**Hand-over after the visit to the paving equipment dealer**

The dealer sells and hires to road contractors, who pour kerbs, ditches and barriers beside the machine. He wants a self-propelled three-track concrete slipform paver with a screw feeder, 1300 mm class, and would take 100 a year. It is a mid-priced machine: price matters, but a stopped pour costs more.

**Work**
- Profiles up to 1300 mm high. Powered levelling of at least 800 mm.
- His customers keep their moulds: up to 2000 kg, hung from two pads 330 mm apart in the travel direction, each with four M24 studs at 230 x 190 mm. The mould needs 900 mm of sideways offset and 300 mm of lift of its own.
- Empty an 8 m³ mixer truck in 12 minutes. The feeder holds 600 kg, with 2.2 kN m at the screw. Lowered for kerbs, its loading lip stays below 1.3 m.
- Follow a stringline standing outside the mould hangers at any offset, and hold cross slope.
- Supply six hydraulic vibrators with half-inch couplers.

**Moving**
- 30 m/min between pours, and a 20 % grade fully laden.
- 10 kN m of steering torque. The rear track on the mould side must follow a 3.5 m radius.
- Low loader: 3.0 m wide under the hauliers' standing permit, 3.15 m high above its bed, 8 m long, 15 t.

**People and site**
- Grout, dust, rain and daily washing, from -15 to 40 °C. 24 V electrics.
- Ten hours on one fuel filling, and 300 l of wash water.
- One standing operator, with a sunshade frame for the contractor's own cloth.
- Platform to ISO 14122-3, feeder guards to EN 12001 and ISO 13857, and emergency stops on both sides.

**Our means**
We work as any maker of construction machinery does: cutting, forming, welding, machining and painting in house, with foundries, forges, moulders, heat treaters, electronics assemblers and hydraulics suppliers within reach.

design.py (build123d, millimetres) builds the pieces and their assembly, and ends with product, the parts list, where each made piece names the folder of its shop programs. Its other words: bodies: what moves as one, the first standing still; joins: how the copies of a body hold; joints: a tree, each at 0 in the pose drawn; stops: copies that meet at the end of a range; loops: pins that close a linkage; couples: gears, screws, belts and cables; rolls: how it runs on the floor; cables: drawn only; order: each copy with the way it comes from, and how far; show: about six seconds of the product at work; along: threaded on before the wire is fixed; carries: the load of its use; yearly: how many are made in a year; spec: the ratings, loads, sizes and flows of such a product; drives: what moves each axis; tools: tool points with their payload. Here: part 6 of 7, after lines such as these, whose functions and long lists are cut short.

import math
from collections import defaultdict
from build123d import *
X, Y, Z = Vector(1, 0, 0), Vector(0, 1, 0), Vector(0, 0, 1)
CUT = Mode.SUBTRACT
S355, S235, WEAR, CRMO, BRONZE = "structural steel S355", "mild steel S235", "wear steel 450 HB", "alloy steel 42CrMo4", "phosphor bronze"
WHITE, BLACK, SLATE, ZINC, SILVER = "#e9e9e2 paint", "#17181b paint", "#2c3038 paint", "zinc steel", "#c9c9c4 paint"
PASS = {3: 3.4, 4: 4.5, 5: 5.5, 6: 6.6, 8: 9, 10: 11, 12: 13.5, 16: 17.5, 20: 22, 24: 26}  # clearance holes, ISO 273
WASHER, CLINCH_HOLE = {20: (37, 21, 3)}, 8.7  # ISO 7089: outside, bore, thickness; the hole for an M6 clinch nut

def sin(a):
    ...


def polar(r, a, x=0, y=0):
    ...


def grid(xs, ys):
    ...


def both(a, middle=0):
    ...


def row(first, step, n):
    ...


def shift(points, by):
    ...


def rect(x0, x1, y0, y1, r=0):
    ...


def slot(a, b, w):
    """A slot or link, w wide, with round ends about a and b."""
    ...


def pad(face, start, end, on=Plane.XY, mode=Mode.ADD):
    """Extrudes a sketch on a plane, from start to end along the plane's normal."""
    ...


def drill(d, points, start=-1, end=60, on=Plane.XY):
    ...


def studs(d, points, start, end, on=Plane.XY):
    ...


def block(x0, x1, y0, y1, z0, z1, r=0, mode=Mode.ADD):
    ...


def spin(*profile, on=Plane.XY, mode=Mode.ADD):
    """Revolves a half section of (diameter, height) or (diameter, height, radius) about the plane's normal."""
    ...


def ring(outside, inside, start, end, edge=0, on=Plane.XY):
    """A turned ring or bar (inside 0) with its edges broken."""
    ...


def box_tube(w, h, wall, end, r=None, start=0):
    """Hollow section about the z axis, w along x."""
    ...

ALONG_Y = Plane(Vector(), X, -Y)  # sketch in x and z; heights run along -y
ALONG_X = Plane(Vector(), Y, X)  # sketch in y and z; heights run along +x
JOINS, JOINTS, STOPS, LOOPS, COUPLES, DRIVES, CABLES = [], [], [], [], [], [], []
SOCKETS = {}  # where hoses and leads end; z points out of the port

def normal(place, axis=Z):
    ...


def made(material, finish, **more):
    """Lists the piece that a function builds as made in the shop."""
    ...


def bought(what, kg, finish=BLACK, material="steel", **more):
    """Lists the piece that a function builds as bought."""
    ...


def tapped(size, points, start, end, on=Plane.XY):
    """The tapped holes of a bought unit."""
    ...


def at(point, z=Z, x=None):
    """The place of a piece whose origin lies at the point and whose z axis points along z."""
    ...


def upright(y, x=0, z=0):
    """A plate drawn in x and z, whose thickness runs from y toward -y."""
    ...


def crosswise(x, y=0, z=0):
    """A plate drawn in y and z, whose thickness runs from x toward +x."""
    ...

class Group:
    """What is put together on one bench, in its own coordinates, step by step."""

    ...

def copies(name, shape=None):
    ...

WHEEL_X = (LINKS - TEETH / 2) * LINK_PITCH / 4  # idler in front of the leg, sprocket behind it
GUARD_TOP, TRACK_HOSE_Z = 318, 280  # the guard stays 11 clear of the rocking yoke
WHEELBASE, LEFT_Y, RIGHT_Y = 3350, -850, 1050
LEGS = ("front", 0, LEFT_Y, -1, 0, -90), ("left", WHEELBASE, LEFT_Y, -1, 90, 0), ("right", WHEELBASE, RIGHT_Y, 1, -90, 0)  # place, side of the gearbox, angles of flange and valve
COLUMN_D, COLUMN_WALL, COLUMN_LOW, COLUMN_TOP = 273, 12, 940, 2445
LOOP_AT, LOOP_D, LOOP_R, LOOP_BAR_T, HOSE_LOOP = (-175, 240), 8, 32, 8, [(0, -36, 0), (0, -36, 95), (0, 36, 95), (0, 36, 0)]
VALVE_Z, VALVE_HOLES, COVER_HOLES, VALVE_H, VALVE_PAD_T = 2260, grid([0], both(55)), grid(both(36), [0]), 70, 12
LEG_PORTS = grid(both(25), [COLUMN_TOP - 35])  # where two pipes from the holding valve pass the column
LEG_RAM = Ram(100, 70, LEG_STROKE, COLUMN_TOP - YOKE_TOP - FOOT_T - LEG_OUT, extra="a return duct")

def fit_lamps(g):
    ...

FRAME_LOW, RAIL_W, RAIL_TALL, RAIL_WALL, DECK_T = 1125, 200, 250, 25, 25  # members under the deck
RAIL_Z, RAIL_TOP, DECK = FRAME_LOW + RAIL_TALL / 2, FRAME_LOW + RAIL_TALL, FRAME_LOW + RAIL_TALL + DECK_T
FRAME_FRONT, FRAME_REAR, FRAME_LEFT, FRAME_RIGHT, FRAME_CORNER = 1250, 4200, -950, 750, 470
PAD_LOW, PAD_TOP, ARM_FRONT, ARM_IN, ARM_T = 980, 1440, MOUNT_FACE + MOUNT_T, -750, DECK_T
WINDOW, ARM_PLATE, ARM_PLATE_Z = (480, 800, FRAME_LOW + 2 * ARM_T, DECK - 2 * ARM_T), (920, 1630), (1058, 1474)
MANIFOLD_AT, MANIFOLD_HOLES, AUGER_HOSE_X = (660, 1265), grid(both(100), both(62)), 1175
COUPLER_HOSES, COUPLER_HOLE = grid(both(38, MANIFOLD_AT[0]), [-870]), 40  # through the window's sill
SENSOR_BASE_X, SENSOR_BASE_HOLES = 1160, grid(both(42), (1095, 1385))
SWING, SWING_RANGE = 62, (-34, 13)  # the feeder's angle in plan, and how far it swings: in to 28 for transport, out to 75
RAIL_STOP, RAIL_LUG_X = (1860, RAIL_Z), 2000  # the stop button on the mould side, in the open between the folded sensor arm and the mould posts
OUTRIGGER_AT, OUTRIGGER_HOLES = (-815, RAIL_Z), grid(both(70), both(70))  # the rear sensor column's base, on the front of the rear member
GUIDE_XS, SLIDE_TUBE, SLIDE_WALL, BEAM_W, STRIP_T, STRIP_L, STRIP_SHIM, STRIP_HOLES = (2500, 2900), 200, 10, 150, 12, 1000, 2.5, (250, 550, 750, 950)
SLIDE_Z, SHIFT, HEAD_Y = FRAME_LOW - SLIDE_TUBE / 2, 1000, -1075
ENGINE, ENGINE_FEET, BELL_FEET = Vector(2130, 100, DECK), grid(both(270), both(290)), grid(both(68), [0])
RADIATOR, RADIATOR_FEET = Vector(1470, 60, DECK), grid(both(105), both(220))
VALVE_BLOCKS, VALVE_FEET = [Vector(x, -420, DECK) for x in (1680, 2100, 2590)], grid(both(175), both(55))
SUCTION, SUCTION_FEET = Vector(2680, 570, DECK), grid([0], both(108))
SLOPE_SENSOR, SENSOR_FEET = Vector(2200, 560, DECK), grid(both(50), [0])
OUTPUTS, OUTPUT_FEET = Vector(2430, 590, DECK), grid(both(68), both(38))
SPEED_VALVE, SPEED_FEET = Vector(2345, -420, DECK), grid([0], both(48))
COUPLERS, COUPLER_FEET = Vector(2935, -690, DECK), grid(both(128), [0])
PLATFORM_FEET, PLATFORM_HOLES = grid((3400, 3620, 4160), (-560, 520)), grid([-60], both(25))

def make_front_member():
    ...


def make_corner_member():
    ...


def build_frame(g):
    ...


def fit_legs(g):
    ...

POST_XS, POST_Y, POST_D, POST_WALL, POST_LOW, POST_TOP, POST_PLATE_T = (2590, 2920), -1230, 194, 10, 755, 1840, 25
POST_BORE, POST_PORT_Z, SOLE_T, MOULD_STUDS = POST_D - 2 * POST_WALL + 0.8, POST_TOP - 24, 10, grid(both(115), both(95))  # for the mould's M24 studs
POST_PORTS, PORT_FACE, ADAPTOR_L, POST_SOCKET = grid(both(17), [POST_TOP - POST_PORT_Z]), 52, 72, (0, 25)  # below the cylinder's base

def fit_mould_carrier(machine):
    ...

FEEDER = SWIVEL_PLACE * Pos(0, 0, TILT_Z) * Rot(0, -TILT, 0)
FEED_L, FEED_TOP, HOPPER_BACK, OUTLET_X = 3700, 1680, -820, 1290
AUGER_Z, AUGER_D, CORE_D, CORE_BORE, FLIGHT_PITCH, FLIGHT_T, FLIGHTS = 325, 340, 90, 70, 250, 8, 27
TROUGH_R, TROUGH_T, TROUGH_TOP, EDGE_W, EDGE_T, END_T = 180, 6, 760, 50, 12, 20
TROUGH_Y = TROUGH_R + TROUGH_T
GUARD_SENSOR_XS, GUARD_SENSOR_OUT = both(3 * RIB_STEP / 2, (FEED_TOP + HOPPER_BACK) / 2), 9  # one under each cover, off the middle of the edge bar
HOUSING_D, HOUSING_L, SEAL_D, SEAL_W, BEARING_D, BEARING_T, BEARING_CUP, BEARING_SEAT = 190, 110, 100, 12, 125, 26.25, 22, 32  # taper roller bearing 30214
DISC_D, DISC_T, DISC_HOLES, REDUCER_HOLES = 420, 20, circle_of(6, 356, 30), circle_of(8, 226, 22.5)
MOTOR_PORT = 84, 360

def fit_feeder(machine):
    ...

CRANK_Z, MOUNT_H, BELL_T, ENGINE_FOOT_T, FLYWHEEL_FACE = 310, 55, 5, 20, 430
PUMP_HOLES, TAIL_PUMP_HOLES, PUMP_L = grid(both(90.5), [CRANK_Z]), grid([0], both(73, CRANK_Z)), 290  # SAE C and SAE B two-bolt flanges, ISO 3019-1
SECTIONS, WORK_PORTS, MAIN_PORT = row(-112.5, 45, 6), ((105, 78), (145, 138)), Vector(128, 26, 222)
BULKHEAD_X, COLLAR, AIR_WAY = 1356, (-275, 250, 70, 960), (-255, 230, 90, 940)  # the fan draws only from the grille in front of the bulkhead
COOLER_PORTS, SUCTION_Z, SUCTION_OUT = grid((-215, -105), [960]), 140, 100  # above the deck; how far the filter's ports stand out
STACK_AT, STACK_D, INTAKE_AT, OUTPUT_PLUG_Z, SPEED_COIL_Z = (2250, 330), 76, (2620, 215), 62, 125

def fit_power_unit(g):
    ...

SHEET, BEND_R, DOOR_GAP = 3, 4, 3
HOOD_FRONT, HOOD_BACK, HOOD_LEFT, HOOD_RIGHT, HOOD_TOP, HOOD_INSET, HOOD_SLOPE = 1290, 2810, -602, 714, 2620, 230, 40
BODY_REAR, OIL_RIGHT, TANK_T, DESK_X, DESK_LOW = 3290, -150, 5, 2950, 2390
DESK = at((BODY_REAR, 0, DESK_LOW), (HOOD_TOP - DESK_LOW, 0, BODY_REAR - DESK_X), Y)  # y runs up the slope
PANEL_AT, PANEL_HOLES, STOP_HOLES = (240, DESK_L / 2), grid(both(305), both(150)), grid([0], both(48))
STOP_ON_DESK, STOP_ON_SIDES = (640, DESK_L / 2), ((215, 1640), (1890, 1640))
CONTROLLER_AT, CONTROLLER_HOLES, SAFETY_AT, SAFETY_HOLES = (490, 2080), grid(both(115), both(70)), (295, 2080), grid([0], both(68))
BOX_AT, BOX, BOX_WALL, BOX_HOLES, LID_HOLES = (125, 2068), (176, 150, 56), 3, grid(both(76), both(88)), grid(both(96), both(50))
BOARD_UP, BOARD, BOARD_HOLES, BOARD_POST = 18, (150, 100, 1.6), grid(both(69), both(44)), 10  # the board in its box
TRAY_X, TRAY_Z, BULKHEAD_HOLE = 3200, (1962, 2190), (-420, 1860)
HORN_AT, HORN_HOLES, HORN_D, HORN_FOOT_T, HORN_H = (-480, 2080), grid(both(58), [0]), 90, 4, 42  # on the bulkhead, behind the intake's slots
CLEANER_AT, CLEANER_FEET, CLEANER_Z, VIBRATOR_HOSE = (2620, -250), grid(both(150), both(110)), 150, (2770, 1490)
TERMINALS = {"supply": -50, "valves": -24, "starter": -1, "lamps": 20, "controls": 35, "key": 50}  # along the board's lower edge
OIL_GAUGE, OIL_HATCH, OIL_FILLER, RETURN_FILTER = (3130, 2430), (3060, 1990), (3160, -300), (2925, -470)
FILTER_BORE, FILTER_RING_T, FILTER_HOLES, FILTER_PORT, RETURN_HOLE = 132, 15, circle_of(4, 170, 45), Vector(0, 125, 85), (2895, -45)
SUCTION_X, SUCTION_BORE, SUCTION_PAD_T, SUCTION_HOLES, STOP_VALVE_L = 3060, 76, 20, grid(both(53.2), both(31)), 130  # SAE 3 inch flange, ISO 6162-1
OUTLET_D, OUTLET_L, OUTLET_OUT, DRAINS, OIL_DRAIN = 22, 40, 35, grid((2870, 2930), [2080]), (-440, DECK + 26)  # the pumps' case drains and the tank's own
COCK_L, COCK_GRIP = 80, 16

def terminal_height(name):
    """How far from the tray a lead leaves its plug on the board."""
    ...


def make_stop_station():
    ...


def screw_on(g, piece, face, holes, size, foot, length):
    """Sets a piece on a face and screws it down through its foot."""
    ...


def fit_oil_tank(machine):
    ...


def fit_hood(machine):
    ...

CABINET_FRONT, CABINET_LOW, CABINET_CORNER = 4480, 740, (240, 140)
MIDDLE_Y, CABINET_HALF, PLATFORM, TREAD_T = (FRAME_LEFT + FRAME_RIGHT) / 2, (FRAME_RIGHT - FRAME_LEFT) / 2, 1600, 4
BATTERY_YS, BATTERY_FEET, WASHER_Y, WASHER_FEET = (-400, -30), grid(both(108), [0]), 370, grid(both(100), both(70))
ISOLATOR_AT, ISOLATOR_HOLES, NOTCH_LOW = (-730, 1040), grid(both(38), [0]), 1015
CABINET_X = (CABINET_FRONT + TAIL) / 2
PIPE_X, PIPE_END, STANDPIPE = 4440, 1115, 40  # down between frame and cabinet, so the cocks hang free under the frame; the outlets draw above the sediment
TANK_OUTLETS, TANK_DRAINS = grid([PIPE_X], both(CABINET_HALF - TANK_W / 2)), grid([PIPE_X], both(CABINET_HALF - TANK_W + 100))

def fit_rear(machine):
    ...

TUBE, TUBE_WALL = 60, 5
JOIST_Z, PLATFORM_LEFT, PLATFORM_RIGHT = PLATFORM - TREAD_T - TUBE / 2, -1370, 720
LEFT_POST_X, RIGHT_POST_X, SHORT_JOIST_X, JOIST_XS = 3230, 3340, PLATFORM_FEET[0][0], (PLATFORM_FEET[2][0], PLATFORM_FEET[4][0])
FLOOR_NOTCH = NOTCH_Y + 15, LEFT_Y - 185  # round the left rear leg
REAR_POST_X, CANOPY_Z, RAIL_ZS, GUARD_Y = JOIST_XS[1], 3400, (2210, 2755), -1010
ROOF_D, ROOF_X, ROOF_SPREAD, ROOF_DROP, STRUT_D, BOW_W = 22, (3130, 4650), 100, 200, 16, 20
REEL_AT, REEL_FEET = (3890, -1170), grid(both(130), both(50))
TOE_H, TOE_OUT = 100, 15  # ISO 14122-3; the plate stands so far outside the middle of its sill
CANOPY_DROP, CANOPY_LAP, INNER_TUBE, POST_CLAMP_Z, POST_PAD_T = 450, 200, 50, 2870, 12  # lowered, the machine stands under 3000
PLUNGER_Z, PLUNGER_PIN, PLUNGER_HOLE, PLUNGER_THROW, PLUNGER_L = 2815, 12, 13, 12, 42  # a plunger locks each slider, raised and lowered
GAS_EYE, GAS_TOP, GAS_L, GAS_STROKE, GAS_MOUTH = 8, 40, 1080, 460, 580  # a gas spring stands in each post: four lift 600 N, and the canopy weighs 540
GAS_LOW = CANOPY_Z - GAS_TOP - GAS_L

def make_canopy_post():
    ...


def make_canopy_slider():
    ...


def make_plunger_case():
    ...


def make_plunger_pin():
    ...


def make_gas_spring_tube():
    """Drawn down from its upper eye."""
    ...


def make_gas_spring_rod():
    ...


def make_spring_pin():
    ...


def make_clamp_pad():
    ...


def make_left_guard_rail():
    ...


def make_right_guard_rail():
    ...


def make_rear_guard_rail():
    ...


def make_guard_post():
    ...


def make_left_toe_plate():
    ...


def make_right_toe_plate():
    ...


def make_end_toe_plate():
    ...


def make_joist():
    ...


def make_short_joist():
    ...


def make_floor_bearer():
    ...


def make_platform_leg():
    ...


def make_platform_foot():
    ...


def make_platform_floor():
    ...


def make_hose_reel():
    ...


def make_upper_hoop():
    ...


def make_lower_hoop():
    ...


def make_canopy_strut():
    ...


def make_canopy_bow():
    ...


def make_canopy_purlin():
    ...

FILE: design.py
def fit_platform(machine):
    g, low = Group("platform"), JOIST_Z - TUBE / 2
    joists = g.put(make_joist, [at((x, PLATFORM_LEFT + TUBE / 2, JOIST_Z), Y) for x in JOIST_XS])
    posts, clamps, sides = [], [], ((make_left_guard_rail, LEFT_POST_X, PLATFORM_LEFT, -1), (make_right_guard_rail, RIGHT_POST_X, PLATFORM_RIGHT, 1))
    sills = [g.put(rail, at((x + TUBE / 2, y, JOIST_Z), X), s * Y, weld=joists[0]) for rail, x, y, s in sides]
    short = g.put(make_short_joist, at((SHORT_JOIST_X, FLOOR_NOTCH[0], JOIST_Z), Y), weld=sills[1])
    bearer = g.put(make_floor_bearer, at((LEFT_POST_X - TUBE / 2, FLOOR_NOTCH[1] - TUBE / 2, JOIST_Z), X), weld=joists[0])
    for k, (x, y) in enumerate(PLATFORM_FEET):
        leg = g.put(make_platform_leg, Pos(x, y, DECK + 10), -Z, weld=(short, *joists)[k // 2])
        g.put(make_platform_foot, Pos(x, y, DECK), -Z, weld=leg)
    floor = g.put(make_platform_floor, Pos(0, 0, PLATFORM - TREAD_T), weld=[*joists, *sills, short, bearer])
    for (rail, x, y, s), sill, toe in zip(sides, sills, (make_left_toe_plate, make_right_toe_plate)):
        posts += g.put(make_canopy_post, [Pos(px, y, low) * Rot(0, 0, -90 * s) for px in (x, REAR_POST_X)], s * Y, weld=sill)
        JOINS.append([posts[-1], joists[1], "weld"])
        g.put(rail, [at((x + TUBE / 2, y, z), X) for z in RAIL_ZS], s * Y, weld=posts[-2:])
        guard = g.put(make_guard_post, Pos(REAR_POST_X, y - s * (GUARD_Y - PLATFORM_LEFT), PLATFORM - TREAD_T), weld=joists[1])
        g.put(make_rear_guard_rail, [at((REAR_POST_X, y - s * TUBE / 2, z), -s * Y) for z in RAIL_ZS], X, weld=[guard, posts[-1]])
        g.put(toe, upright(y + s * TOE_OUT, x + TUBE / 2, PLATFORM - TREAD_T), s * Y, weld=[sill, *posts[-2:]])
        g.put(make_end_toe_plate, at((REAR_POST_X - TOE_OUT, y - s * TUBE / 2, PLATFORM - TREAD_T), -s * X, -s * Y), X, weld=[joists[1], guard, posts[-1]])
        for px, post in zip((x, REAR_POST_X), posts[-2:]):
            clamps.append(at((px, y, POST_CLAMP_Z), -s * Y))
            g.put(make_clamp_pad, clamps[-1] * Pos(0, 0, TUBE / 2), -s * Y, 60, weld=post)
    g.put(make_end_toe_plate, crosswise(LEFT_POST_X - TOE_OUT, PLATFORM_LEFT + TUBE / 2, PLATFORM), weld=[floor, posts[0]])
    g.put(make_rear_guard_rail, [at((LEFT_POST_X, PLATFORM_LEFT + TUBE / 2, z), Y) for z in RAIL_ZS], -X, weld=posts[0])  # across the left wing's front; a post at their free ends would stand in the lamp

    roof, z = Group("canopy", body="canopy"), CANOPY_Z + ROOF_D / 2
    middle, halves = Vector(sum(ROOF_X) / 2, (PLATFORM_LEFT + PLATFORM_RIGHT) / 2, z), []
    for piece, fall in ((make_upper_hoop, 0), (make_lower_hoop, ROOF_DROP)):
        front = roof.put(piece, Pos(middle - Z * fall) * Rot(0, 0, 180), -X)
        halves.append((front, roof.put(piece, Pos(middle - Z * fall), X, weld=front)))
    upper, xs, ys = halves[0], row(ROOF_X[0] + 290, (ROOF_X[1] - ROOF_X[0] - 580) / 3, 4), row(PLATFORM_LEFT + 190, (PLATFORM_RIGHT - PLATFORM_LEFT - 380) / 3, 4)
    for out, spots in ((-Y, grid(xs, [PLATFORM_LEFT])), (Y, grid(xs, [PLATFORM_RIGHT])), (-X, grid([ROOF_X[0]], ys)), (X, grid([ROOF_X[1]], ys))):
        down = (out * ROOF_SPREAD - Z * ROOF_DROP).normalized()
        off = (out * ROOF_DROP + Z * ROOF_SPREAD).normalized()
        for x, y in spots:
            roof.put(make_canopy_strut, at(Vector(x, y, z) + off * ((ROOF_D + STRUT_D) / 2), down, off), off, 60, weld=[pair[x > middle.X] for pair in halves])
    bows = [roof.put(make_canopy_bow, at((x + 40, PLATFORM_LEFT, z + (ROOF_D + BOW_W) / 2), Y), weld=upper[x > middle.X]) for x in xs]
    roof.put(make_canopy_purlin, [at((ROOF_X[0] + ROOF_D / 2, y + 40, z), X) for y in ys], -Z, weld=bows)
    feet, sliders = [(c.position.X, c.position.Y, normal(c)) for c in clamps], []
    for k, (x, y, inward) in enumerate(feet):
        sliders.append(roof.put(make_canopy_slider, at((x, y, CANOPY_Z), -Z, inward), -Z, weld=upper[k % 2]))
    for (x, y, inward), slider in zip(feet, sliders):
        tube = roof.put(make_gas_spring_tube, at((x, y, CANOPY_Z - GAS_TOP), -Z, inward), -Z, 700)
        rod = roof.put(make_gas_spring_rod, at((x, y, GAS_LOW), Z, inward), body="frame", along_with=True)
        roof.put(make_spring_pin, at((x, y, CANOPY_Z - GAS_TOP), inward), inward, 60, press=slider)
    machine.take(g, Z, 2400)
    for x, y in PLATFORM_FEET:
        machine.screws(12, 30, Pos(x, y, DECK + 10), PLATFORM_HOLES, travel=300)
    screw_on(machine, make_hose_reel, Pos(*REEL_AT, PLATFORM), REEL_FEET, 8, 6, 25)
    machine.path(Z * 35, Y * 300, Z * 1400)  # in under the drum
    machine.nuts_behind(8, Pos(*REEL_AT, PLATFORM), REEL_FEET, TREAD_T)
    machine.take(roof, Z, 800)
    plungers = [f"canopy plunger {k}" for k in range(1, len(feet) + 1)]
    for (x, y, inward), post, body in zip(feet, posts, plungers):
        face, seat = at(Vector(x, y, GAS_LOW) + inward * (TUBE / 2), inward), at(Vector(x, y, PLUNGER_Z) + inward * (TUBE / 2), inward)
        machine.screws(GAS_EYE, 70, face, [(0, 0)])
        machine.nuts_behind(GAS_EYE, face, [(0, 0)], TUBE)
        case = machine.put(make_plunger_case, seat, inward, 60, weld=post)
        plunger = machine.put(make_plunger_pin, seat, body=body, along_with=True)
        machine.joint(body, "slide", "frame", seat.position, inward, (0, PLUNGER_THROW), holds_by=[case, plunger])
        STOPS.extend({"joint": body, "at": a, "between": [plunger, case]} for a in (0, PLUNGER_THROW))
    for clamp in clamps:  # the clamp screws take out the rattle, and a jam nut locks each
        machine.nuts(12, clamp * Pos(0, 0, TUBE / 2 + POST_PAD_T), [(0, 0)], standard="ISO4032")
        machine.screws(12, 30, clamp * Pos(0, 0, INNER_TUBE / 2 + 30), [(0, 0)])
    machine.joint(roof.body, "slide", "frame", clamps[0].position, Z, (-CANOPY_DROP, 0), after=dict.fromkeys(plungers, PLUNGER_THROW), holds_by=[plunger, sliders[-1]])
    STOPS.extend(({"joint": roof.body, "at": -CANOPY_DROP, "between": [upper[0], posts[0]]}, {"joint": roof.body, "at": 0, "between": [tube, rod]}))


# ---------------------------------------------------------------- sensor arms
# They are drawn folded. Each hinge is slackened by its screw, swung and clamped; unfolded, both arms carry their posts and
# sensors beyond y = -2600, outside the fully shifted mould, and pass over the profile's lane at a height of 1170 or more.

KNUCKLE, TALL_KNUCKLE, ARM_BAR, SPACER_L, SENSOR_BASE_T = 60, 160, 50, 40, 15
STOP_D, STOP_T, STOP_R, PEG_D, PEG_L = 130, 6, 55, 12, 30
ARM_STEP, PEG_LEAD = KNUCKLE + STOP_T, math.degrees(math.asin((ARM_BAR + PEG_D) / 2 / STOP_R))
OUTRIGGER_H, OUTRIGGER_END = 100, -720
SENSOR_COLUMN, COLUMN_FOOT, COLUMN_HEAD, COLUMN_STOP_Z = (FRAME_REAR - SENSOR_BASE_T + TUBE / 2, -1070), 380, 1440, 900  # behind the left track, inboard of the lane
FRONT_HINGE = Vector(SENSOR_BASE_X, FRAME_LEFT - ARM_T - SENSOR_BASE_T - SPACER_L - KNUCKLE / 2, 1305)
REAR_HINGE = Vector(SENSOR_COLUMN[0], SENSOR_COLUMN[1] - SPACER_L - KNUCKLE, 1415)
LONG_LINK, UPPER_LINK, MIDDLE_LINK, LOWER_LINK, SHORT_LINK = 760, 540, 600, 480, 300
FRONT_LINKS = (UPPER_LINK, 0, (-90, 0)), (MIDDLE_LINK, 204, (0, 156)), (LOWER_LINK, 18, (-174, 0)), (SHORT_LINK, -100, (-80, 118))  # length, direction as folded, range; the last is the post with its stub
REAR_LINKS = (LONG_LINK, 188, (0, 82)), (LONG_LINK, -8, (-164, 0)), (SHORT_LINK, -90, (-105, 82))
SENSOR_POST_LOW, SENSOR_FOOT_T, SENSOR_STUB_Z, JACK_LOW, JACK_TRAVEL = 395, 12, 440, -270, (-80, 100)
JACK = "weld-on screw jack 60 x 60, 180 travel, self-locking, with crank and clamp wheel"


def knuckle_shape(tall, bore):
    block(*both(KNUCKLE / 2), *both(KNUCKLE / 2), 0, tall)
    drill(bore, [(0, 0)], 0, tall)


@made(S235, SLATE)
def make_sensor_knuckle():
    with BuildPart() as p:
        knuckle_shape(KNUCKLE, 20.5)
    return p.part


@made(S235, SLATE)
def make_tall_knuckle():
    with BuildPart() as p:
        knuckle_shape(TALL_KNUCKLE, 20.5)
    return p.part


@made(S235, SLATE)
def make_tapped_knuckle():
    with BuildPart() as p:
        knuckle_shape(KNUCKLE, 20)
    return p.part


@made(S235, SLATE)
def make_stop_plate():
    with BuildPart() as p:
        ring(STOP_D, PASS[20], 0, STOP_T)
    return p.part


@made(S235, SLATE)
def make_stop_peg():
    with BuildPart() as p:
        ring(PEG_D, 0, 0, PEG_L)
    return p.part


def bar_shape(long):
    box_tube(ARM_BAR, ARM_BAR, 4, long)


@made(S235, SLATE)
def make_sensor_spacer():
    with BuildPart() as p:
        bar_shape(SPACER_L)
    return p.part


@made(S235, SLATE)
def make_long_sensor_bar():
    with BuildPart() as p:
        bar_shape(LONG_LINK - KNUCKLE)
    return p.part


@made(S235, SLATE)
def make_sensor_bar():
    with BuildPart() as p:
        bar_shape(UPPER_LINK - KNUCKLE)
    return p.part


@made(S235, SLATE)
def make_middle_sensor_bar():
    with BuildPart() as p:
        bar_shape(MIDDLE_LINK - KNUCKLE)
    return p.part


@made(S235, SLATE)
def make_lower_sensor_bar():
    with BuildPart() as p:
        bar_shape(LOWER_LINK - KNUCKLE)
    return p.part


@made(S235, SLATE)
def make_sensor_stub():
    with BuildPart() as p:
        bar_shape(SHORT_LINK - KNUCKLE)
    return p.part


BARS = {LONG_LINK: make_long_sensor_bar, UPPER_LINK: make_sensor_bar, MIDDLE_LINK: make_middle_sensor_bar, LOWER_LINK: make_lower_sensor_bar, SHORT_LINK: make_sensor_stub}


def post_shape(hinge, links):
    box_tube(TUBE, TUBE, 4, hinge.Z - ARM_STEP * (len(links) - 1) - SENSOR_POST_LOW)


@made(S235, SLATE)
def make_sensor_post():
    with BuildPart() as p:
        post_shape(FRONT_HINGE, FRONT_LINKS)
    return p.part


@made(S235, SLATE)
def make_rear_sensor_post():
    with BuildPart() as p:
        post_shape(REAR_HINGE, REAR_LINKS)
    return p.part


@made(S235, SLATE)
def make_sensor_column():
    with BuildPart() as p:
        box_tube(TUBE, TUBE, TUBE_WALL, COLUMN_HEAD - COLUMN_FOOT)
        drill(6, shift(STOP_HOLES, (0, COLUMN_STOP_Z - COLUMN_FOOT)), 0, TUBE, ALONG_X)
    return p.part


@made(S235, SLATE)
def make_outrigger():
    """Carries the column on the main frame, so that the sensor's datum doesn't move when the operator does."""
    with BuildPart() as p:
        box_tube(TUBE, OUTRIGGER_H, TUBE_WALL, OUTRIGGER_END - SENSOR_COLUMN[1] + TUBE / 2)
    return p.part


@made(S235, SLATE)
def make_outrigger_base():
    with BuildPart() as p:
        pad(rect(*both(100), *both(90), 10), 0, SENSOR_BASE_T)
        drill(PASS[12], OUTRIGGER_HOLES)
    return p.part


@made(S235, SLATE)
def make_sensor_base():
    with BuildPart() as p:
        pad(rect(*both(66, SENSOR_BASE_X), *ARM_PLATE_Z, 10), 0, SENSOR_BASE_T)
        drill(PASS[12], [(SENSOR_BASE_X + x, z) for x, z in SENSOR_BASE_HOLES])
    return p.part


@made(S235, SLATE)
def make_sensor_foot():
    with BuildPart() as p:
        block(*both(64), *both(35), 0, SENSOR_FOOT_T, 5)
        drill(8, SENSOR_FEET)
    return p.part


@bought(JACK, 3.6, SLATE)
def make_sensor_jack():
    (down, up), wheel = JACK_TRAVEL, Plane((0, 0, -20), X, -Y)
    with BuildPart() as p:
        block(*both(30), *both(30), -130, 150, 5)
        block(*both(22.2), *both(22.2), -130, 0, 4, CUT)
        block(*both(25.2), *both(25.2), down - 20, up, 4, CUT)
        ring(16, 0, 150, 200)
        spin((0, 200), (130, 200, 7), (130, 216, 7), (0, 216))
        studs(20, [(45, 0)], 216, 290)
        spin((0, 30), (20, 30), (20, 60), (30, 60), (30, 74), (0, 74), on=wheel)
        spin((96, 60, 5), (120, 60, 5), (120, 74, 5), (96, 74, 5), on=wheel)
        for a in row(90, 120, 3):
            pad(slot((0, 0), polar(52, a), 10), 63, 71, wheel)
    return p.part


@bought(JACK, 1.6, SLATE, threads=tapped(8, SENSOR_FEET, JACK_LOW, JACK_LOW + SENSOR_FOOT_T))
def make_jack_leg():
    with BuildPart() as p:
        block(*both(25), *both(25), -20, 0, 4)
        block(*both(22), *both(22), JACK_LOW, -20, 4)
        block(*both(64), *both(35), JACK_LOW, JACK_LOW + SENSOR_FOOT_T, 5)
        drill(8, SENSOR_FEET, JACK_LOW, JACK_LOW + SENSOR_FOOT_T)
    return p.part


@bought("stringline sensor for grade or steering, CAN, 24 V", 1.2, "#dcdcd6 paint", "aluminium")
def make_string_sensor():
    with BuildPart() as p:
        block(*both(62), *both(35), 0, 6, 6)
        block(*both(36), *both(35), 6, 80, 6)
        studs(14, [(0, 52)], *both(62), ALONG_Y)  # the shaft for its wand, which is fitted on site with the line
        drill(PASS[8], SENSOR_FEET, 0, 6)
    return p.part


def arm_seat(g, spot, facing, bar, turns, **joins):
    """A tapped knuckle and its stop plate, whose top is at spot. The bar of the link above points toward bar, and turns so far between two pegs."""
    knuckle = g.put(make_tapped_knuckle, Pos(spot - Z * ARM_STEP) * Rot(0, 0, facing), **joins)
    plate = g.put(make_stop_plate, Pos(spot - Z * STOP_T), Z, 60, weld=knuckle)
    pegs = g.put(make_stop_peg, [Pos(spot + Vector(*polar(STOP_R, bar + a + lead))) for a, lead in zip(turns, both(PEG_LEAD))], Z, 60, weld=plate)
    return knuckle, pegs


def arm_root(g, spot, links, base):
    """The fixed half of an arm's first hinge."""
    spacer = g.put(make_sensor_spacer, at(spot + Vector(0, KNUCKLE / 2, KNUCKLE / 2 - ARM_STEP), Y), -Y, 100, weld=base)
    return arm_seat(g, spot, 0, *links[0][1:], way=-Y, travel=100, weld=spacer)


def arm_hinges(spot, links):
    """Where the hinges stand, each on its stop plate, and last the jack. The first link lies above its hinge, and each further one a step lower."""
    spots = [spot]
    for k, (long, angle, _) in enumerate(links):
        spots.append(spots[-1] + Vector(*polar(long, angle), -ARM_STEP * (k > 0)))
    return spots


def arm_bodies(tag, links):
    return ["frame", *(f"{tag} sensor arm {k}" for k in range(1, len(links))), f"{tag} sensor post"]


def unfolded(links):
    """The hinges' angles with the arm and its stub straight out."""
    return [max(turns, key=abs) for _, _, turns in links[:-1]] + [links[-1][2][1]]


def fit_sensor_arm(machine, tag, root, links, seat, post):
    g, spots, bodies = Group(f"{tag} sensor arm"), arm_hinges(root, links), arm_bodies(tag, links)
    tall = TALL_KNUCKLE if links[0][0] == UPPER_LINK else KNUCKLE

    def clamp(group, k, knuckle, bar, pegs):
        """The screw of hinge k, through the plain knuckle into the tapped one."""
        grip, body, turns = tall if k < 2 else KNUCKLE, bodies[k + (k > 0)], links[k][2]
        washer = group.washers(20, Pos(spots[k] + Z * grip), [(0, 0)], body)[0]
        group.screws(20, grip + 40, Pos(spots[k] + Z * (grip + WASHER[20][2])), [(0, 0)], body=body)
        group.joint(bodies[k + 1], "hinge", bodies[k], spots[k], Z, turns, holds_by=[washer, knuckle], **({"after": dict(zip(bodies[1:k + 1], unfolded(links)))} if k else {}))
        STOPS.extend({"joint": bodies[k + 1], "at": a, "between": [peg, bar]} for a, peg in zip(turns, pegs[::-1] if k else pegs))

    for k, (long, angle, turns) in enumerate(links):
        link, way, turned = Group(bodies[k + 1], body=bodies[k + 1]), Vector(*polar(1, angle)), Rot(0, 0, angle)
        if k == 0:
            plain, heights = make_tall_knuckle if tall > KNUCKLE else make_sensor_knuckle, sorted({KNUCKLE / 2, tall - KNUCKLE / 2})
            start = link.put(plain, Pos(root) * turned)
        else:
            plain, heights = make_sensor_knuckle, [KNUCKLE / 2 - ARM_STEP]
            start, pegs = arm_seat(link, spots[k], angle, links[k - 1][1] + 180, (-turns[1], -turns[0]))
        if k == len(links) - 1:
            foot = Vector(spots[k].X, spots[k].Y, SENSOR_POST_LOW)
            start, heights = link.put(post, Pos(foot) * turned, -Z, weld=start), [SENSOR_STUB_Z - spots[k].Z]
        bars = link.put(BARS[long], [at(spots[k] + way * (KNUCKLE / 2) + Z * z, way, Z) for z in heights], way, weld=start)
        if k < len(links) - 1:
            end = link.put(plain, Pos(spots[k + 1]) * turned, way, weld=bars)
        else:
            jack, slide = Pos(spots[-1].X, spots[-1].Y, SENSOR_STUB_Z) * turned * Rot(0, 0, 90), f"{tag} sensor jack"
            case = link.put(make_sensor_jack, jack, way, weld=bars)
            leg = link.put(make_jack_leg, jack, body=slide, along_with=True)
            sensors = [(jack * at((0, 0, JACK_LOW), -Z), slide)]  # grade
            if tag == "front":  # steering
                under = Pos(foot) * turned * Rot(0, 0, 90) * at((0, 0, -SENSOR_FOOT_T), -Z)
                link.put(make_sensor_foot, under * Pos(0, 0, -SENSOR_FOOT_T), -Z, weld=start)
                sensors.append((under, link.body))
            for place, body in sensors:
                link.put(make_string_sensor, place, -Z, 100, body)
                link.screws(8, 16, place * Pos(0, 0, 6), SENSOR_FEET, body=body)
        g.take(link, -Z, 100)
        if k == 0:
            first = start, bars[0]
        else:
            clamp(g, k, *above, pegs)
        above = end, bars[0]
    machine.take(g)
    machine.path(Z * (PEG_L + 2), Y * -900)
    clamp(machine, 0, *first, seat[1])
    machine.joint(slide, "slide", bodies[-1], jack.position, Z, JACK_TRAVEL, holds_by=[case, leg])
    STOPS.extend({"joint": slide, "at": a, "between": [leg, case]} for a in JACK_TRAVEL)

def fit_sensor_arms(machine):
    g, face = Group("sensor base"), FRAME_LEFT - ARM_T
    seat = arm_root(g, FRONT_HINGE, FRONT_LINKS, g.put(make_sensor_base, upright(face)))
    machine.take(g, -Y, 400)
    machine.screws(12, 30, upright(face - SENSOR_BASE_T, SENSOR_BASE_X), SENSOR_BASE_HOLES)
    fit_sensor_arm(machine, "front", FRONT_HINGE, FRONT_LINKS, seat, make_sensor_post)
    g, face = Group("sensor column"), FRAME_REAR - SENSOR_BASE_T
    base = g.put(make_outrigger_base, crosswise(face, *OUTRIGGER_AT))
    outrigger = g.put(make_outrigger, at((face - TUBE / 2, SENSOR_COLUMN[1] - TUBE / 2, RAIL_Z), Y), -X, weld=base)
    seat = arm_root(g, REAR_HINGE, REAR_LINKS, g.put(make_sensor_column, Pos(*SENSOR_COLUMN, COLUMN_FOOT), X, weld=outrigger))
    machine.take(g, -Y, 800)
    machine.screws(12, 35, at((face, *OUTRIGGER_AT), -X), OUTRIGGER_HOLES)
    screw_on(machine, make_stop_station, crosswise(SENSOR_COLUMN[0] + TUBE / 2, SENSOR_COLUMN[1], COLUMN_STOP_Z), STOP_HOLES, 6, 5, 12)
    fit_sensor_arm(machine, "rear", REAR_HINGE, REAR_LINKS, seat, make_rear_sensor_post)


# ---------------------------------------------------------------- the whole machine

machine = Group("paver")
build_frame(machine)
fit_mould_carrier(machine)
fit_legs(machine)
fit_feeder(machine)
fit_power_unit(machine)
fit_oil_tank(machine)
fit_hood(machine)
fit_platform(machine)
fit_sensor_arms(machine)
fit_rear(machine)
fit_lamps(machine)


# ---------------------------------------------------------------- hoses and cables
# Clips every 300 and the end fittings are left out, and a hose that hangs free is given by points on the nearest bodies

SLEEVE, TWIN, HOSE, MAIN, LEAD, WIRE = 45, 32, 16, 32, 14, 7  # diameters: wrapped bundle, wrapped pair, hose, main line, battery lead, cable
UNDER, COCK_LOOP_Z, RISER_X, TRUNK_Z, SLOT = FRAME_LOW - 65, 940, 3215, 1890, Vector(CABINET_FRONT, MIDDLE_Y, 1050)


def run(body, r, *corners):
    """A stretch that is clipped to one body: straight between its corners, with bends of radius r."""
    line = [Vector(c) for c in corners]
    ways = [(b - a).normalized() for a, b in zip(line, line[1:])]
    points = [(line[0], ways[0])]
    for before, corner, after, a, b in zip(line, line[1:], line[2:], ways, ways[1:]):
        reach = min(r * math.tan(math.radians(a.get_angle(b) / 2)), *((end - corner).length * (0.95 if end in (line[0], line[-1]) else 0.48) for end in (before, after)))
        points += [(corner - a * reach, a), (corner + b * reach, b)] * (reach > 1)
    return [point for p, way in (*points, (line[-1], ways[-1])) for point in via(body, p, way)]


def via(body, point, way):
    return [[body, [round(c, 1) for c in Vector(point)], [round(c, 3) for c in Vector(way).normalized()]]]


def hose(d, *runs, finish="black rubber"):
    """Between two runs it hangs free."""
    CABLES.append({"d": d, "finish": finish, "through": sum(runs, [])})


def fixed(d, *corners, finish="black rubber"):
    hose(d, run("frame", 4 * d + 20, *corners), finish=finish)


def drop(block, section, port, z):
    """From a work port of a valve block down through the deck to the height z."""
    y, height = WORK_PORTS[port]
    top = VALVE_BLOCKS[block] + Vector(SECTIONS[section], y, height)
    return top, Vector(top.X, top.Y, z)


def bundle(block, section, z):
    """The same for the wrapped hoses of both ports."""
    a, b = drop(block, section, 0, z), drop(block, section, 1, z)
    return Vector(a[0].X, a[0].Y + 20, a[0].Z), (a[1] + b[1]) / 2


def shifted(by, *corners):
    return [Vector(c) + Vector(by) for c in corners]


def into(socket, out=90):
    return (socket * Pos(0, 0, out)).position, socket.position


def on_feeder(*corners):
    return [(FEEDER * Pos(*c)).position for c in corners]


def to_track(tag, x, y, low=(-650, 215)):
    """From the low point of its loop, under the hose guard to the motor."""
    return via(f"{tag} rock", (x + low[0], y, low[1]), (1, 0, 0.15)) + run(f"{tag} rock", 300, (x - 340, y, TRACK_HOSE_Z), (x + WHEEL_X - 70, y, TRACK_HOSE_Z))


def track_hoses(n, *runs):
    """A track's wrapped hoses, and the pilot hose from outlet n of the two-speed valve, which goes with them to the motor."""
    head, *way = sum(runs, [])
    (x, y, _), outlet = head[1], SPEED_VALVE + Vector(16 * (n - 1), 34, 30 + 12 * n)
    hose(SLEEVE, *runs)
    hose(10, run("frame", 40, outlet, (outlet.X, y + 40, outlet.Z), (x, y + 40, outlet.Z), (x, y, DECK), (x, y, DECK - 20)), way)


def to_feeder(off):
    """Up through the frame's arm and in a free loop to the trough, off the line of the auger's hoses."""
    shelf = Vector(AUGER_HOSE_X + off, FRAME_LEFT + 95)
    return ([(1520, shelf.Y - off, 1030), shelf + Z * 1030, shelf + Z * 1440],
            via("frame", (1490 + off, -830, 1850), (0.55, -0.1, 1)) + via("feeder slide", on_feeder((1380, 350 + off, 110))[0], normal(FEEDER, (1, -0.25, 0.9))))


def to_post(post, n):
    """The n-th line to a mould post: out under the frame, in a free loop to the carrier, and up its back into the post's shield."""
    k = POST_XS.index(post)
    lane, x, y = 3 * k + n, sum(GUIDE_XS) / 2 - 100 + 163 * k + 19 * n, HEAD_Y + 60
    out, z, top = 1860 + 19 * lane, 1090 - 18 * lane, Vector(post + (-17, 17, 0)[n], POST_Y + (178, 178, 160)[n])
    return ([(out, -720, z), (out, -940, z)], via("frame", (2130 + 6 * lane, -1100 + 17 * lane, 320 - 10 * lane), X),
            [(2480, y, 760 - 17 * lane), (x, y, 810 - 17 * lane), (x, y, 1400), top + Z * 1560], top)


def along_arm(tag, root, links):
    """A cable on the top of each link of a sensor arm, with a loop at each hinge."""
    spots, bodies, points = arm_hinges(root, links), arm_bodies(tag, links), []
    for k, (long, angle, _) in enumerate(links[:-1]):
        way, end = Vector(*polar(1, angle)), spots[k + 1]
        side = Z.cross(way) * math.copysign(1, sin(links[k + 1][1] - angle))
        top = end + Z * (TALL_KNUCKLE if long == UPPER_LINK else KNUCKLE)
        points += via(bodies[k + 1], top - way * (long - 215) + Z * 4, way) * (long > SHORT_LINK) + via(bodies[k + 1], top - way * 100 + Z * 4, way)
        points += via(bodies[k + 1], top + way * 10 + side * 105 + Z * 10, side - way * 0.6 - Z * 0.4) if k < len(links) - 2 else via(bodies[k + 1], top + way * 110 + Z * 15, way - Z)
    return points


FRONT_LEG_WAY = [(1400, -660, 1090), (1000, -905, 1090), (430, -925, 1085), (300, -1100, 1080), (175, -1100, 1330), (60, -1060, 1620)]
REAR_LEG_WAYS = {LEFT_Y: [(3620, -540, UNDER), (3620, LEFT_Y, UNDER), (3545, LEFT_Y, 1250)], RIGHT_Y: [(3100, 400, UNDER), (3640, 700, UNDER), (3640, RIGHT_Y, UNDER), (3545, RIGHT_Y, 1250)]}


def lay_drive_hoses():
    inboard, valve_out, valve_low = 183, COLUMN_D / 2 + VALVE_PAD_T + VALVE_H / 2, VALVE_Z - 75
    # the tracks' loops are wide enough for a leg that is bolted down and fully out, at full lock
    track_hoses(0, run("frame", 140, *bundle(0, 0, 1040), (1480, -560, 1040), (1000, -780, 1040), (620, -780, 1030), (370, -660, 900), (200, -610, 900)), via("steering", (LOOP_AT[0], LEFT_Y + LOOP_AT[1], 990), -X),
         via("front upper link", (-750, -545, 740), (-1, 0, -0.8)), via("front lower link A", (-1100, -640, 390), -Z), to_track("front", 0, LEFT_Y + inboard, (-850, 130)))
    for tag, section, z, x, y in (("left", 0, 1170, 3110, LEFT_Y + inboard), ("right", 1, 1220, 3160, RIGHT_Y - inboard)):
        track_hoses(1 + section, run("frame", 140, *bundle(2, section, z), (x, -295, z), (x, -295, 870), (3000, y * 0.9, 870), (2900, y * 0.93, 865)), via(f"{tag} rock", (2050, y, 470), -Z), to_track(tag, WHEELBASE, y))
    (under, loop), motor = to_feeder(0), FEED_TOP + END_T + HOUSING_L + 2 * DISC_T + MOTOR_PORT[1]
    hose(SLEEVE, run("frame", 140, *bundle(0, 5, 1030), *under), loop, run("feeder slide", 140, *on_feeder((1560, 305, 350), (1660, 300, 410), (motor - 30, 290, AUGER_Z + 80), (motor, MOTOR_PORT[0], AUGER_Z + 20))))
    for (section, post), k in grid(enumerate(POST_XS, 1), (0, 1)):
        under, loop, behind, top = to_post(post, k)
        hose(HOSE, run("frame", 80, *drop(1, section, k, under[0][2]), *under), loop, run("mould shift", 50, *behind, top + Z * POST_PORT_Z, (top.X, POST_Y + PORT_FACE + ADAPTOR_L, POST_PORT_Z)))
    for _, x, y, _, _, cover in LEGS:  # steel pipes from each holding valve to its cylinder
        for side, z in LEG_PORTS:
            corners = (valve_out, side, VALVE_Z + 75), (valve_out, side, z), (math.sqrt((LEG_RAM.tube / 2) ** 2 - side ** 2), side, z)
            hose(12, run("frame", 38, *[(Pos(x, y) * Rot(0, 0, cover) * Pos(*c)).position for c in corners]), finish=ZINC)
    for k in (0, 1):
        side = 2 * k - 1
        fixed(HOSE, *drop(0, 1, k, 1085), *shifted((22 * k, -12 * k, -20 * k), *FRONT_LEG_WAY), (25 * side, LEFT_Y - valve_out, 1950), (25 * side, LEFT_Y - valve_out, valve_low))
        for section, z, x, y in ((2, 1270, 3050, LEFT_Y), (3, 1310, 3075, RIGHT_Y)):
            first = drop(2, section, k, z)
            fixed(HOSE, *first, (x, first[1].Y, z), (x, first[1].Y, UNDER), *shifted((0, 20 * side, 0), *REAR_LEG_WAYS[y], (WHEELBASE + valve_out, y, valve_low)))
        port = SOCKETS["steering"][k]
        hose(HOSE, run("frame", 90, *drop(0, 2, k, 975), (1480, -480 + 22 * k, 965)), via("frame", (1290, -540 + 22 * k, 680), (-1, -0.35, 0)), run("steering barrel", 55, into(port, 70 + 20 * k)[0] + Vector(130, 45, -20), *into(port, 70 + 20 * k)))
        port = SOCKETS["swing"][k]
        hose(HOSE, run("frame", 90, *drop(1, 4, k, 1060), (2020, -190 + 22 * k, 1060), (1460, -190 + 22 * k, 1060)), via("frame", (1330, -190 + 22 * k, 980), -X), run("swing barrel", 60, into(port, 90 + 30 * k)[0] + X * 80, *into(port, 90 + 30 * k)))
        port, across = SOCKETS["tilt"][k], Vector(*polar(1, 90 - SWING))
        hose(HOSE, run("frame", 90, *drop(0, 3, k, 945), (1400, -250 + 22 * k, 930)), via("frame", (1050, -250 - 60 * k, 480), (-1, 0.1, 0)), run("tilt barrel", 60, into(port)[0] + across * 170, *into(port)))
        port = SOCKETS["slide"][k]
        hose(HOSE, run("frame", 90, *drop(0, 4, k, 905), (1450, -130 + 22 * k, 905)), via("frame", (1150, -130 + 22 * k, 560), -X), run("feeder tilt", 70, *on_feeder((-560 - 25 * k, 340, -115)), *on_feeder((-900, 130, -115)) * k, *into(port, 140)))
        port = SOCKETS["shift"][k].position
        fixed(HOSE, *drop(1, 3, k, 885), (port.X, port.Y, 885), port - Z * 12)
        coupler, y = COUPLER_HOSES[k]
        fixed(20, *drop(1, 0, k, 1040), (1790, -820 - 25 * k, 980), (1530, -850 - 25 * k, 740), (1290, -860 - 25 * k, 985), (coupler, y, 1000), (coupler, y, MANIFOLD_AT[1] - 47))
    top = VALVE_BLOCKS[2] + Vector(SECTIONS[4] + 10, 0, 200)
    fixed(TWIN, top, top + Z * 110, (VIBRATOR_HOSE[0], top.Y - 40, top.Z + 110), (VIBRATOR_HOSE[0], -490, VIBRATOR_HOSE[1]), (VIBRATOR_HOSE[0], -570, VIBRATOR_HOSE[1]), (VIBRATOR_HOSE[0], -630, VIBRATOR_HOSE[1]), (VIBRATOR_HOSE[0], -700, VIBRATOR_HOSE[1]), COUPLERS + Vector(-105, 0, 150))
    fixed(26, *bundle(2, 4, 1345), (RISER_X, -295, 1345), (RISER_X, -200, SLOT.Z), (SLOT.X - 150, SLOT.Y - 50, SLOT.Z), (CABINET_X + 60, SLOT.Y - 50, SLOT.Z), (CABINET_X + 60, MIDDLE_Y + WASHER_Y + 130, SLOT.Z), (CABINET_X, MIDDLE_Y + WASHER_Y + 130, CABINET_LOW + TANK_T + 135))


def lay_supply_hoses():
    crank, pump, roof = ENGINE + Z * CRANK_Z, ENGINE.X + FLYWHEEL_FACE, HOOD_TOP + CLEANER_Z
    port = lambda block, sx, sy: VALVE_BLOCKS[block] + Vector(sx * MAIN_PORT.X, sy * MAIN_PORT.Y, MAIN_PORT.Z)
    low, high, tail = SUCTION + Z * SUCTION_Z, SUCTION + Z * CRANK_Z, pump + PUMP_L + 180  # the pumps' 255 l/min run at 1 m/s in the suction hoses, and at 3.7 in the return
    fixed(90, (SUCTION_X, OIL_RIGHT + SUCTION_PAD_T + STOP_VALVE_L, low.Z), (SUCTION_X, low.Y, low.Z), low + X * SUCTION_OUT)
    fixed(75, high - Y * SUCTION_OUT, (high.X, crank.Y + 68, high.Z))
    fixed(62, high + X * SUCTION_OUT, (tail, high.Y, high.Z), (tail, crank.Y + 80, high.Z))
    inlet = port(2, 1, 1)
    fixed(MAIN, (inlet.X, crank.Y - 68, crank.Z + 30), inlet + Z * 118, inlet)
    fixed(26, (2960, crank.Y - 80, crank.Z), (2960, -95, crank.Z + 20), (2780, -100, 1820), (2640, inlet.Y, 1820), port(0, 1, 1) + Z * 198, port(0, 1, 1))
    for a, b in ((port(2, -1, 1), port(1, 1, 1)), (port(2, -1, -1), port(1, 1, -1)), (port(1, -1, -1), port(0, 1, -1))):
        fixed(26, a, a + Z * 100, b + Z * 100, b)
    outlet, (warm, cooled), head = port(2, 1, -1), (RADIATOR + Vector(110, *spot) for spot in COOLER_PORTS), Vector(*RETURN_FILTER, HOOD_TOP + FILTER_RING_T) + FILTER_PORT
    fixed(48, outlet, (outlet.X, outlet.Y, warm.Z), (2000, warm.Y, warm.Z), warm)
    fixed(48, cooled, (*RETURN_HOLE, cooled.Z), (*RETURN_HOLE, head.Z + 160), head + Z * 160, head)
    hose(70, run("frame", 200, (CLEANER_AT[0], CLEANER_AT[1] + 260, roof), (*INTAKE_AT, roof), (*INTAKE_AT, 2320), (2520, ENGINE.Y + 250, DECK + 640), ENGINE + Vector(160, 250, 640)), finish="black silicone")  # intake
    fixed(45, (RADIATOR.X + 70, ENGINE.Y, 2272), (1850, ENGINE.Y, 2272), ENGINE + Vector(-280, 0, 790))  # coolant
    fixed(45, (RADIATOR.X + 70, 250, 1500), (1650, 250, 1500), (1700, 250, 1680), ENGINE + Vector(-350, 150, 300))
    fixed(45, ENGINE + Vector(-20, 250, 640), (1760, 385, DECK + 640), (1700, 305, 2245), (RADIATOR.X + 70, 300, 2250), finish="black silicone")  # charge air
    fixed(45, (RADIATOR.X + 70, -160, 2240), (1800, -160, 2240), (2300, -340, 2150), ENGINE + Vector(170, -150, 660), finish="black silicone")
    for (x, z), top in zip(DRAINS, (Vector(pump + 250, crank.Y, crank.Z + 95), Vector(DRAINS[1][0], crank.Y, crank.Z + 55))):  # case drains
        fixed(HOSE, top, (top.X, top.Y, z), (x, 0, z), (x, OIL_RIGHT + OUTLET_OUT, z))
    signal = lambda block, sx: VALVE_BLOCKS[block] + Vector(70 * sx, 38, 200)
    for top, z, regulator in ((signal(2, 1), 1995, Vector(pump + 140, crank.Y, crank.Z + 150)), (signal(0, 1), 2015, Vector(pump + PUMP_L + 110, crank.Y + 102, crank.Z + 26))):  # load signals
        fixed(10, top, (top.X, top.Y, z), (2690, top.Y, z), (2710, -60, z), (regulator.X, regulator.Y, z), regulator)
    fixed(10, signal(1, 1), signal(1, 1) + Z * 170, signal(2, -1) + Z * 170, signal(2, -1))
    for y in both(20):  # pilot pressure and drain of the two-speed valve
        fixed(10, VALVE_BLOCKS[2] + Vector(-155, y, 45), SPEED_VALVE + Vector(25, y, 45))
    water, diesel = (Vector(x, MIDDLE_Y + y, PIPE_END - COCK_L + COCK_GRIP) for x, y in TANK_OUTLETS)  # the engine's spill goes back to its filter head
    fixed(22, diesel, (diesel.X, diesel.Y, COCK_LOOP_Z), (4230, 380, COCK_LOOP_Z), (4030, 270, UNDER), (3600, SLOT.Y + 85, UNDER), (RISER_X - 35, SLOT.Y + 85, UNDER), (RISER_X - 35, -40, 1950), (2780, -90, 1950), (2600, -230, 1950), (2160, -230, 1950), ENGINE + Vector(30, -235, 550))
    washer, z = Vector(CABINET_X, MIDDLE_Y + WASHER_Y, CABINET_LOW + TANK_T + 200), SLOT.Z + 40
    fixed(22, water, (water.X, water.Y, COCK_LOOP_Z), (4300, -480, COCK_LOOP_Z), (4300, -300, z), (4300, SLOT.Y, z), (washer.X + 30, SLOT.Y, z), (washer.X + 30, washer.Y, z), washer + X * 30)
    fixed(LEAD, washer - X * 30, washer + Vector(-30, 0, 95), (CABINET_X - 60, SLOT.Y + 30, 1035), (4350, SLOT.Y + 30, 1035), (4100, -800, 1035), (3950, -1000, 1330), (3555, -1000, 1380), (3555, -1000, PLATFORM + 150), (REEL_AT[0], -960, PLATFORM + 250), (REEL_AT[0], REEL_AT[1] + 85, PLATFORM + 250))


def terminal(name, z, pole=0):
    """From one of the board's plugs down through its gland to the height z."""
    mouth = Vector(TRAY_X + terminal_height(name), BOX_AT[0] + TERMINALS[name] + pole, BOX_AT[1] + BOARD_UP - BOARD[1] / 2 + (24 if name == "supply" else 8))
    return mouth, Vector(mouth.X, mouth.Y, z)


def plug(k, z, dy=0):
    """The same from a plug of the controller."""
    mouth = Vector(TRAY_X + 26, CONTROLLER_AT[0] + 48 * (2 * k - 1) + dy, CONTROLLER_AT[1] - 110)
    return mouth, Vector(mouth.X, mouth.Y, z)


def safety(k, z, dy=0, dx=0):
    """The same from the safety relay: plug 0 has its contacts, plug 1 its inputs."""
    mouth = Vector(TRAY_X + 32 + dx, SAFETY_AT[0] + 31 * (2 * k - 1) + dy, SAFETY_AT[1] - 80)
    return mouth, Vector(mouth.X, mouth.Y, z)


def trunk(z):
    """Round the oil tank and forward over the valve blocks."""
    return (3220, -100, z), (2780, -110, z), (2660, VALVE_BLOCKS[0].Y, z)


def forward(n):
    """On along the trunk, and down between the first two blocks."""
    z, x = TRUNK_Z - 30 - 8 * n, 1850 + 9 * n
    return (3220, 40, z), *trunk(z), (x, -300, z), (x, -300, 1100)


def rearward(n):
    """Down beside the oil tank, and under the frame to the sensor column."""
    return (RISER_X + 12, -40 + 9 * n, 1700), (RISER_X + 12, -40 + 9 * n, 1080), (4050, -700 + 9 * n, 1080), (SENSOR_COLUMN[0] + 50, -1000 + 9 * n, 1080)


def lay_power_cables():
    poles = [Vector(CABINET_X - 55, MIDDLE_Y + y + dy, CABINET_LOW + TANK_T + 225) for y in BATTERY_YS for dy in both(135)]
    isolator, red, unit = Vector(CABINET_FRONT - 28, MIDDLE_Y + ISOLATOR_AT[0], ISOLATOR_AT[1]), "red rubber", ENGINE + Vector(310, 40, 620)
    starter = ENGINE + Vector(310, -265, 370)
    fixed(LEAD, poles[1], poles[1] + Z * 55, poles[2] + Z * 55, poles[2], finish=red)
    fixed(LEAD, poles[3] + Z * 27, poles[3] + Z * 85, (SLOT.X + 40, SLOT.Y + 55, isolator.Z), (4350, SLOT.Y + 55, isolator.Z), (4350, isolator.Y + 85, isolator.Z), isolator + Y * 85, isolator + Y * 28, finish=red)
    fixed(LEAD, isolator - Z * 28, isolator - Z * 90, (4300, -600, 990), (3150, -50, UNDER), (3150, -50, 1250), (2680, -30, 1250), (2680, -30, 1480), (2600, -175, 1770), starter, finish=red)
    fixed(LEAD, poles[0], poles[0] + Z * 90, (poles[0].X, SLOT.Y - 85, UNDER), (4300, SLOT.Y - 85, UNDER), (3100, 40, UNDER), (3100, 40, 1220), (2650, 60, 1220), (2650, 60, 1530), ENGINE + Vector(FLYWHEEL_FACE, -40, 130))
    fixed(LEAD, ENGINE + Vector(FLYWHEEL_FACE, 60, 130), (2680, 160, 1530), (2720, 370, 1530), (2720, 370, DECK))  # earth strap
    fixed(WIRE, isolator + Z * 28, isolator + Z * 65, (4300, -600, 1095), (RISER_X, 5, 1095), (RISER_X, 5, 1850), *terminal("supply", 1920, 3.5)[::-1], finish=red)
    fixed(WIRE, *terminal("supply", 1900, -3.5), (3250, 60, 1800), (3250, 60, DECK))  # the board's return, to an earth stud
    fixed(WIRE, isolator + Vector(-10, 0, 28), isolator + Vector(-10, 0, 60), (4290, -600, 1087), (RISER_X - 9, 5, 1087), (RISER_X - 9, 5, 1900), (2750, 270, 1975), unit + Vector(90, 0, -20), unit - Z * 20, finish=red)
    fixed(10, *terminal("valves", 1912), *safety(0, 1912, -9, -8)[::-1])
    fixed(10, *safety(0, 1935, 9, -8), *plug(0, 1935, -24)[::-1])
    fixed(WIRE, *terminal("controls", 1925), *plug(0, 1925, -8)[::-1])
    fixed(WIRE, *terminal("key", 1912), (3130, 300, 1912), *into(DESK * at((PANEL_AT[0] - 30, PANEL_AT[1], -55), -Z)))
    horn, (y, z) = Vector(BULKHEAD_X - SHEET - 15, *HORN_AT) - Z * (HORN_D / 2), BULKHEAD_HOLE
    fixed(WIRE, *into(DESK * at((PANEL_AT[0] - 60, PANEL_AT[1], -55), -Z))[::-1], (3130, 180, 1935), (3130, 20, z + 8), *trunk(z + 8), (1315, y, z + 8), (horn.X, horn.Y, horn.Z - 80), horn)
    fixed(WIRE, *terminal("starter", 1880), (2800, -60, 1880), (2600, -160, 1800), starter + Z * 25)
    fixed(WIRE, *terminal("lamps", TRUNK_Z - 30, 3.5), *forward(0), *shifted((-14, -14, 12), *FRONT_LEG_WAY), (85, -1035, 1950), (85, -1035, 2495), (-90, -905, 2495), *into(SOCKETS["front lamp"], 45))
    fixed(WIRE, *terminal("lamps", 1800, -3.5), (RISER_X - 12, -20, 1700), (RISER_X - 12, -20, 1090), *shifted((0, -45, 20), *REAR_LEG_WAYS[LEFT_Y]), (3500, -1030, 1950), (3470, -1040, 2480), *into(SOCKETS["left lamp"], 50))
    for n, valves in enumerate(VALVE_BLOCKS):
        z = TRUNK_Z + 16 * (2 - n)
        fixed(LEAD, *plug(0, z, 8 * n + 8), *trunk(z), (valves.X, valves.Y, z), valves + Z * MAIN_PORT.Z)
    fixed(10, *plug(1, 1920, 24), (3130, 532, 1920), *into(DESK * at((*PANEL_AT, -55), -Z)))
    fixed(10, *plug(1, 1905, -24), (2750, 300, 1990), unit + X * 90, unit)
    fixed(WIRE, *safety(0, 1915, -9, 8), (2750, 240, 2005), unit + Vector(90, 0, 20), unit + Z * 20)  # the engine's run input
    coils, z = VALVE_BLOCKS[0] + Vector(SECTIONS[5], -90, 159), TRUNK_Z + 46
    fixed(WIRE, *safety(0, z, 9, 8), *trunk(z), (coils.X, coils.Y, z), coils)  # the auger's coils
    supply, outputs = (OUTPUTS + Vector(x, 0, OUTPUT_PLUG_Z) for x in both(26)[::-1])
    fixed(WIRE, *safety(0, 1890, 0, -8), (2800, supply.Y, 1890), (supply.X, supply.Y, 1890), supply)
    fixed(WIRE, SLOPE_SENSOR + Vector(20, 0, 60), SLOPE_SENSOR + Vector(20, 0, 170), supply + Vector(-10, -8, 110), supply + Vector(-10, -8, 0))  # the bus runs on to the output module
    for n, end in enumerate((VALVE_BLOCKS[2] + Vector(SECTIONS[4] + 10, -15, 310), SPEED_VALVE + Z * SPEED_COIL_Z)):  # to the wrap of the vibrator valves, and to the two-speed valve
        start, z = outputs + X * (6 - 12 * n), 2045 + 10 * n
        fixed(WIRE, start, (start.X, start.Y, z), (2700, 480, z), (2700, end.Y, z), *[(end.X, end.Y, z)] * n, end)


def lay_stop_cables():
    front, right, desk = at((HOOD_FRONT, *STOP_ON_SIDES[0]), X), at((STOP_ON_SIDES[1][0], HOOD_RIGHT, STOP_ON_SIDES[1][1]), -Y), DESK * at(STOP_ON_DESK, -Z)
    rail, column = Vector(RAIL_STOP[0], FRAME_LEFT - 36, RAIL_STOP[1]), Vector(SENSOR_COLUMN[0] + TUBE / 2 + 28, SENSOR_COLUMN[1], COLUMN_STOP_Z)
    y, z = BULKHEAD_HOLE
    fixed(WIRE, *safety(1, 1945, -9, -8), (3130, 340, 1945), *into(desk))
    fixed(WIRE, *into(desk, 70)[::-1], (3150, 665, 2000), (2000, 665, 1900), *into(right, 50))
    fixed(WIRE, *into(right, 35)[::-1], (2000, 680, z - 8), (3170, 680, z - 8), *trunk(z - 8), (1320, y, z - 8), *into(front, 30))
    fixed(WIRE, *into(front, 40)[::-1], (1322, y, z), (1750, y, z), (1930, -300, z - 60), (1930, -300, 1100), (1700, -700, 1100), (rail.X - 75, -900, 1020), rail + Vector(-75, 0, -230), rail - X * 75, rail - X * 36)
    fixed(WIRE, rail + Vector(-36, 0, 12), rail + Vector(-90, 0, 12), rail + Vector(-90, 0, -230), (rail.X - 90, -900, 1020), (1750, -700, 1100), (2330, -540, 1100), (2330, -540, 905), (3080, -540, 905), (3700, -540, 1080), *rearward(2)[2:], column + Y * 75, column + Y * 36)
    fixed(WIRE, *safety(1, 1800, 9, -8), *rearward(1), column + Vector(12, 90, 0), column + Vector(12, 36, 0))
    under, loop = to_feeder(-30)
    lower, upper = (Vector(x, TROUGH_Y + EDGE_W / 2 + GUARD_SENSOR_OUT, TROUGH_TOP - 63) for x in GUARD_SENSOR_XS)
    hose(WIRE, run("frame", 50, *safety(1, TRUNK_Z - 54, 0, 8), *forward(3), *under), loop, run("feeder slide", 50, *on_feeder((1440, 290, 250), (1400, upper.Y + 10, 520), upper - Z * 110, upper)))
    hose(WIRE, run("feeder slide", 40, *on_feeder(upper, upper - Z * 70, lower - Z * 70, lower)))


def lay_sensor_cables():
    fixed(WIRE, *plug(1, 1900, -12), (2400, 420, 1900), SLOPE_SENSOR + Z * 160, SLOPE_SENSOR + Z * 60)
    hose(WIRE, run("frame", 50, *plug(1, TRUNK_Z - 46, 6), *forward(2), (1480, -520, 960)), via("frame", (1290, -570, 770), (-1, -0.35, 0)), run("steering barrel", 40, *into(SOCKETS["steering"][0] * Pos(0, -20, -10), 50)))
    for k, post in enumerate(POST_XS):
        under, loop, behind, top = to_post(post, 2)
        socket = Vector(post + POST_SOCKET[0], POST_Y + POST_SOCKET[1], POST_TOP)
        hose(WIRE, run("frame", 50, *plug(1, TRUNK_Z - 62 - 8 * k, 18 - 36 * k), *forward(4 + k)[:-1], (1886 + 9 * k, -300, under[0][2]), *under), loop, run("mould shift", 40, *behind, top + Z * (POST_TOP + 80), socket + Z * 80, socket))
    starts = {"front": (*plug(1, TRUNK_Z - 38), *forward(1), (1500, -800, 1000), (1100, -1005, 1000), (1070, -1005, 1200), (1070, -1005, 1490)),
              "rear": (*plug(1, 1820, 12), *rearward(0), (SENSOR_COLUMN[0] + 50, -1070, 1200), (SENSOR_COLUMN[0] + 50, -1100, 1470))}
    for tag, root, links in (("front", FRONT_HINGE, FRONT_LINKS), ("rear", REAR_HINGE, REAR_LINKS)):
        (*_, hinge, jack), post, way = arm_hinges(root, links), arm_bodies(tag, links)[-1], Vector(*polar(1, links[-1][1]))
        spot = lambda end, out, z: Vector(end.X, end.Y, z) + Z.cross(way) * out
        down, low = (spot(hinge, 90, hinge.Z - 150), spot(hinge, 36, hinge.Z - 300), spot(hinge, 36, SENSOR_STUB_Z + 60)), SENSOR_STUB_Z + JACK_LOW - 45
        to_jack = (spot(jack, 36, SENSOR_STUB_Z), spot(jack, 36, 320)), run(f"{tag} sensor jack", 30, spot(jack, 90, 220), spot(jack, 90, low), spot(jack, 36, low))
        arm = run("frame", 50, *starts[tag]), along_arm(tag, root, links)
        if tag == "front":  # the bus runs on from the steering sensor to the grade sensor
            steer = spot(hinge, 90, SENSOR_POST_LOW + 20), spot(hinge, 90, SENSOR_POST_LOW - 55), spot(hinge, 36, SENSOR_POST_LOW - 55)
            hose(WIRE, *arm, run(post, 30, *down, *steer))
            hose(WIRE, run(post, 30, *shifted(way * 15, *steer[::-1]), spot(hinge, 36, SENSOR_STUB_Z) + way * 110, *to_jack[0]), to_jack[1])
        else:
            hose(WIRE, *arm, run(post, 30, *down[:2], spot(hinge, 36, SENSOR_STUB_Z), *to_jack[0]), to_jack[1])


lay_drive_hoses()
lay_supply_hoses()
lay_power_cables()
lay_stop_cables()
lay_sensor_cables()


if __name__ == "__main__":
    assembly = Compound(children=[
        *copies("Front member", make_front_member()),  # Front member
        *copies("Corner member", make_corner_member()),  # Corner member
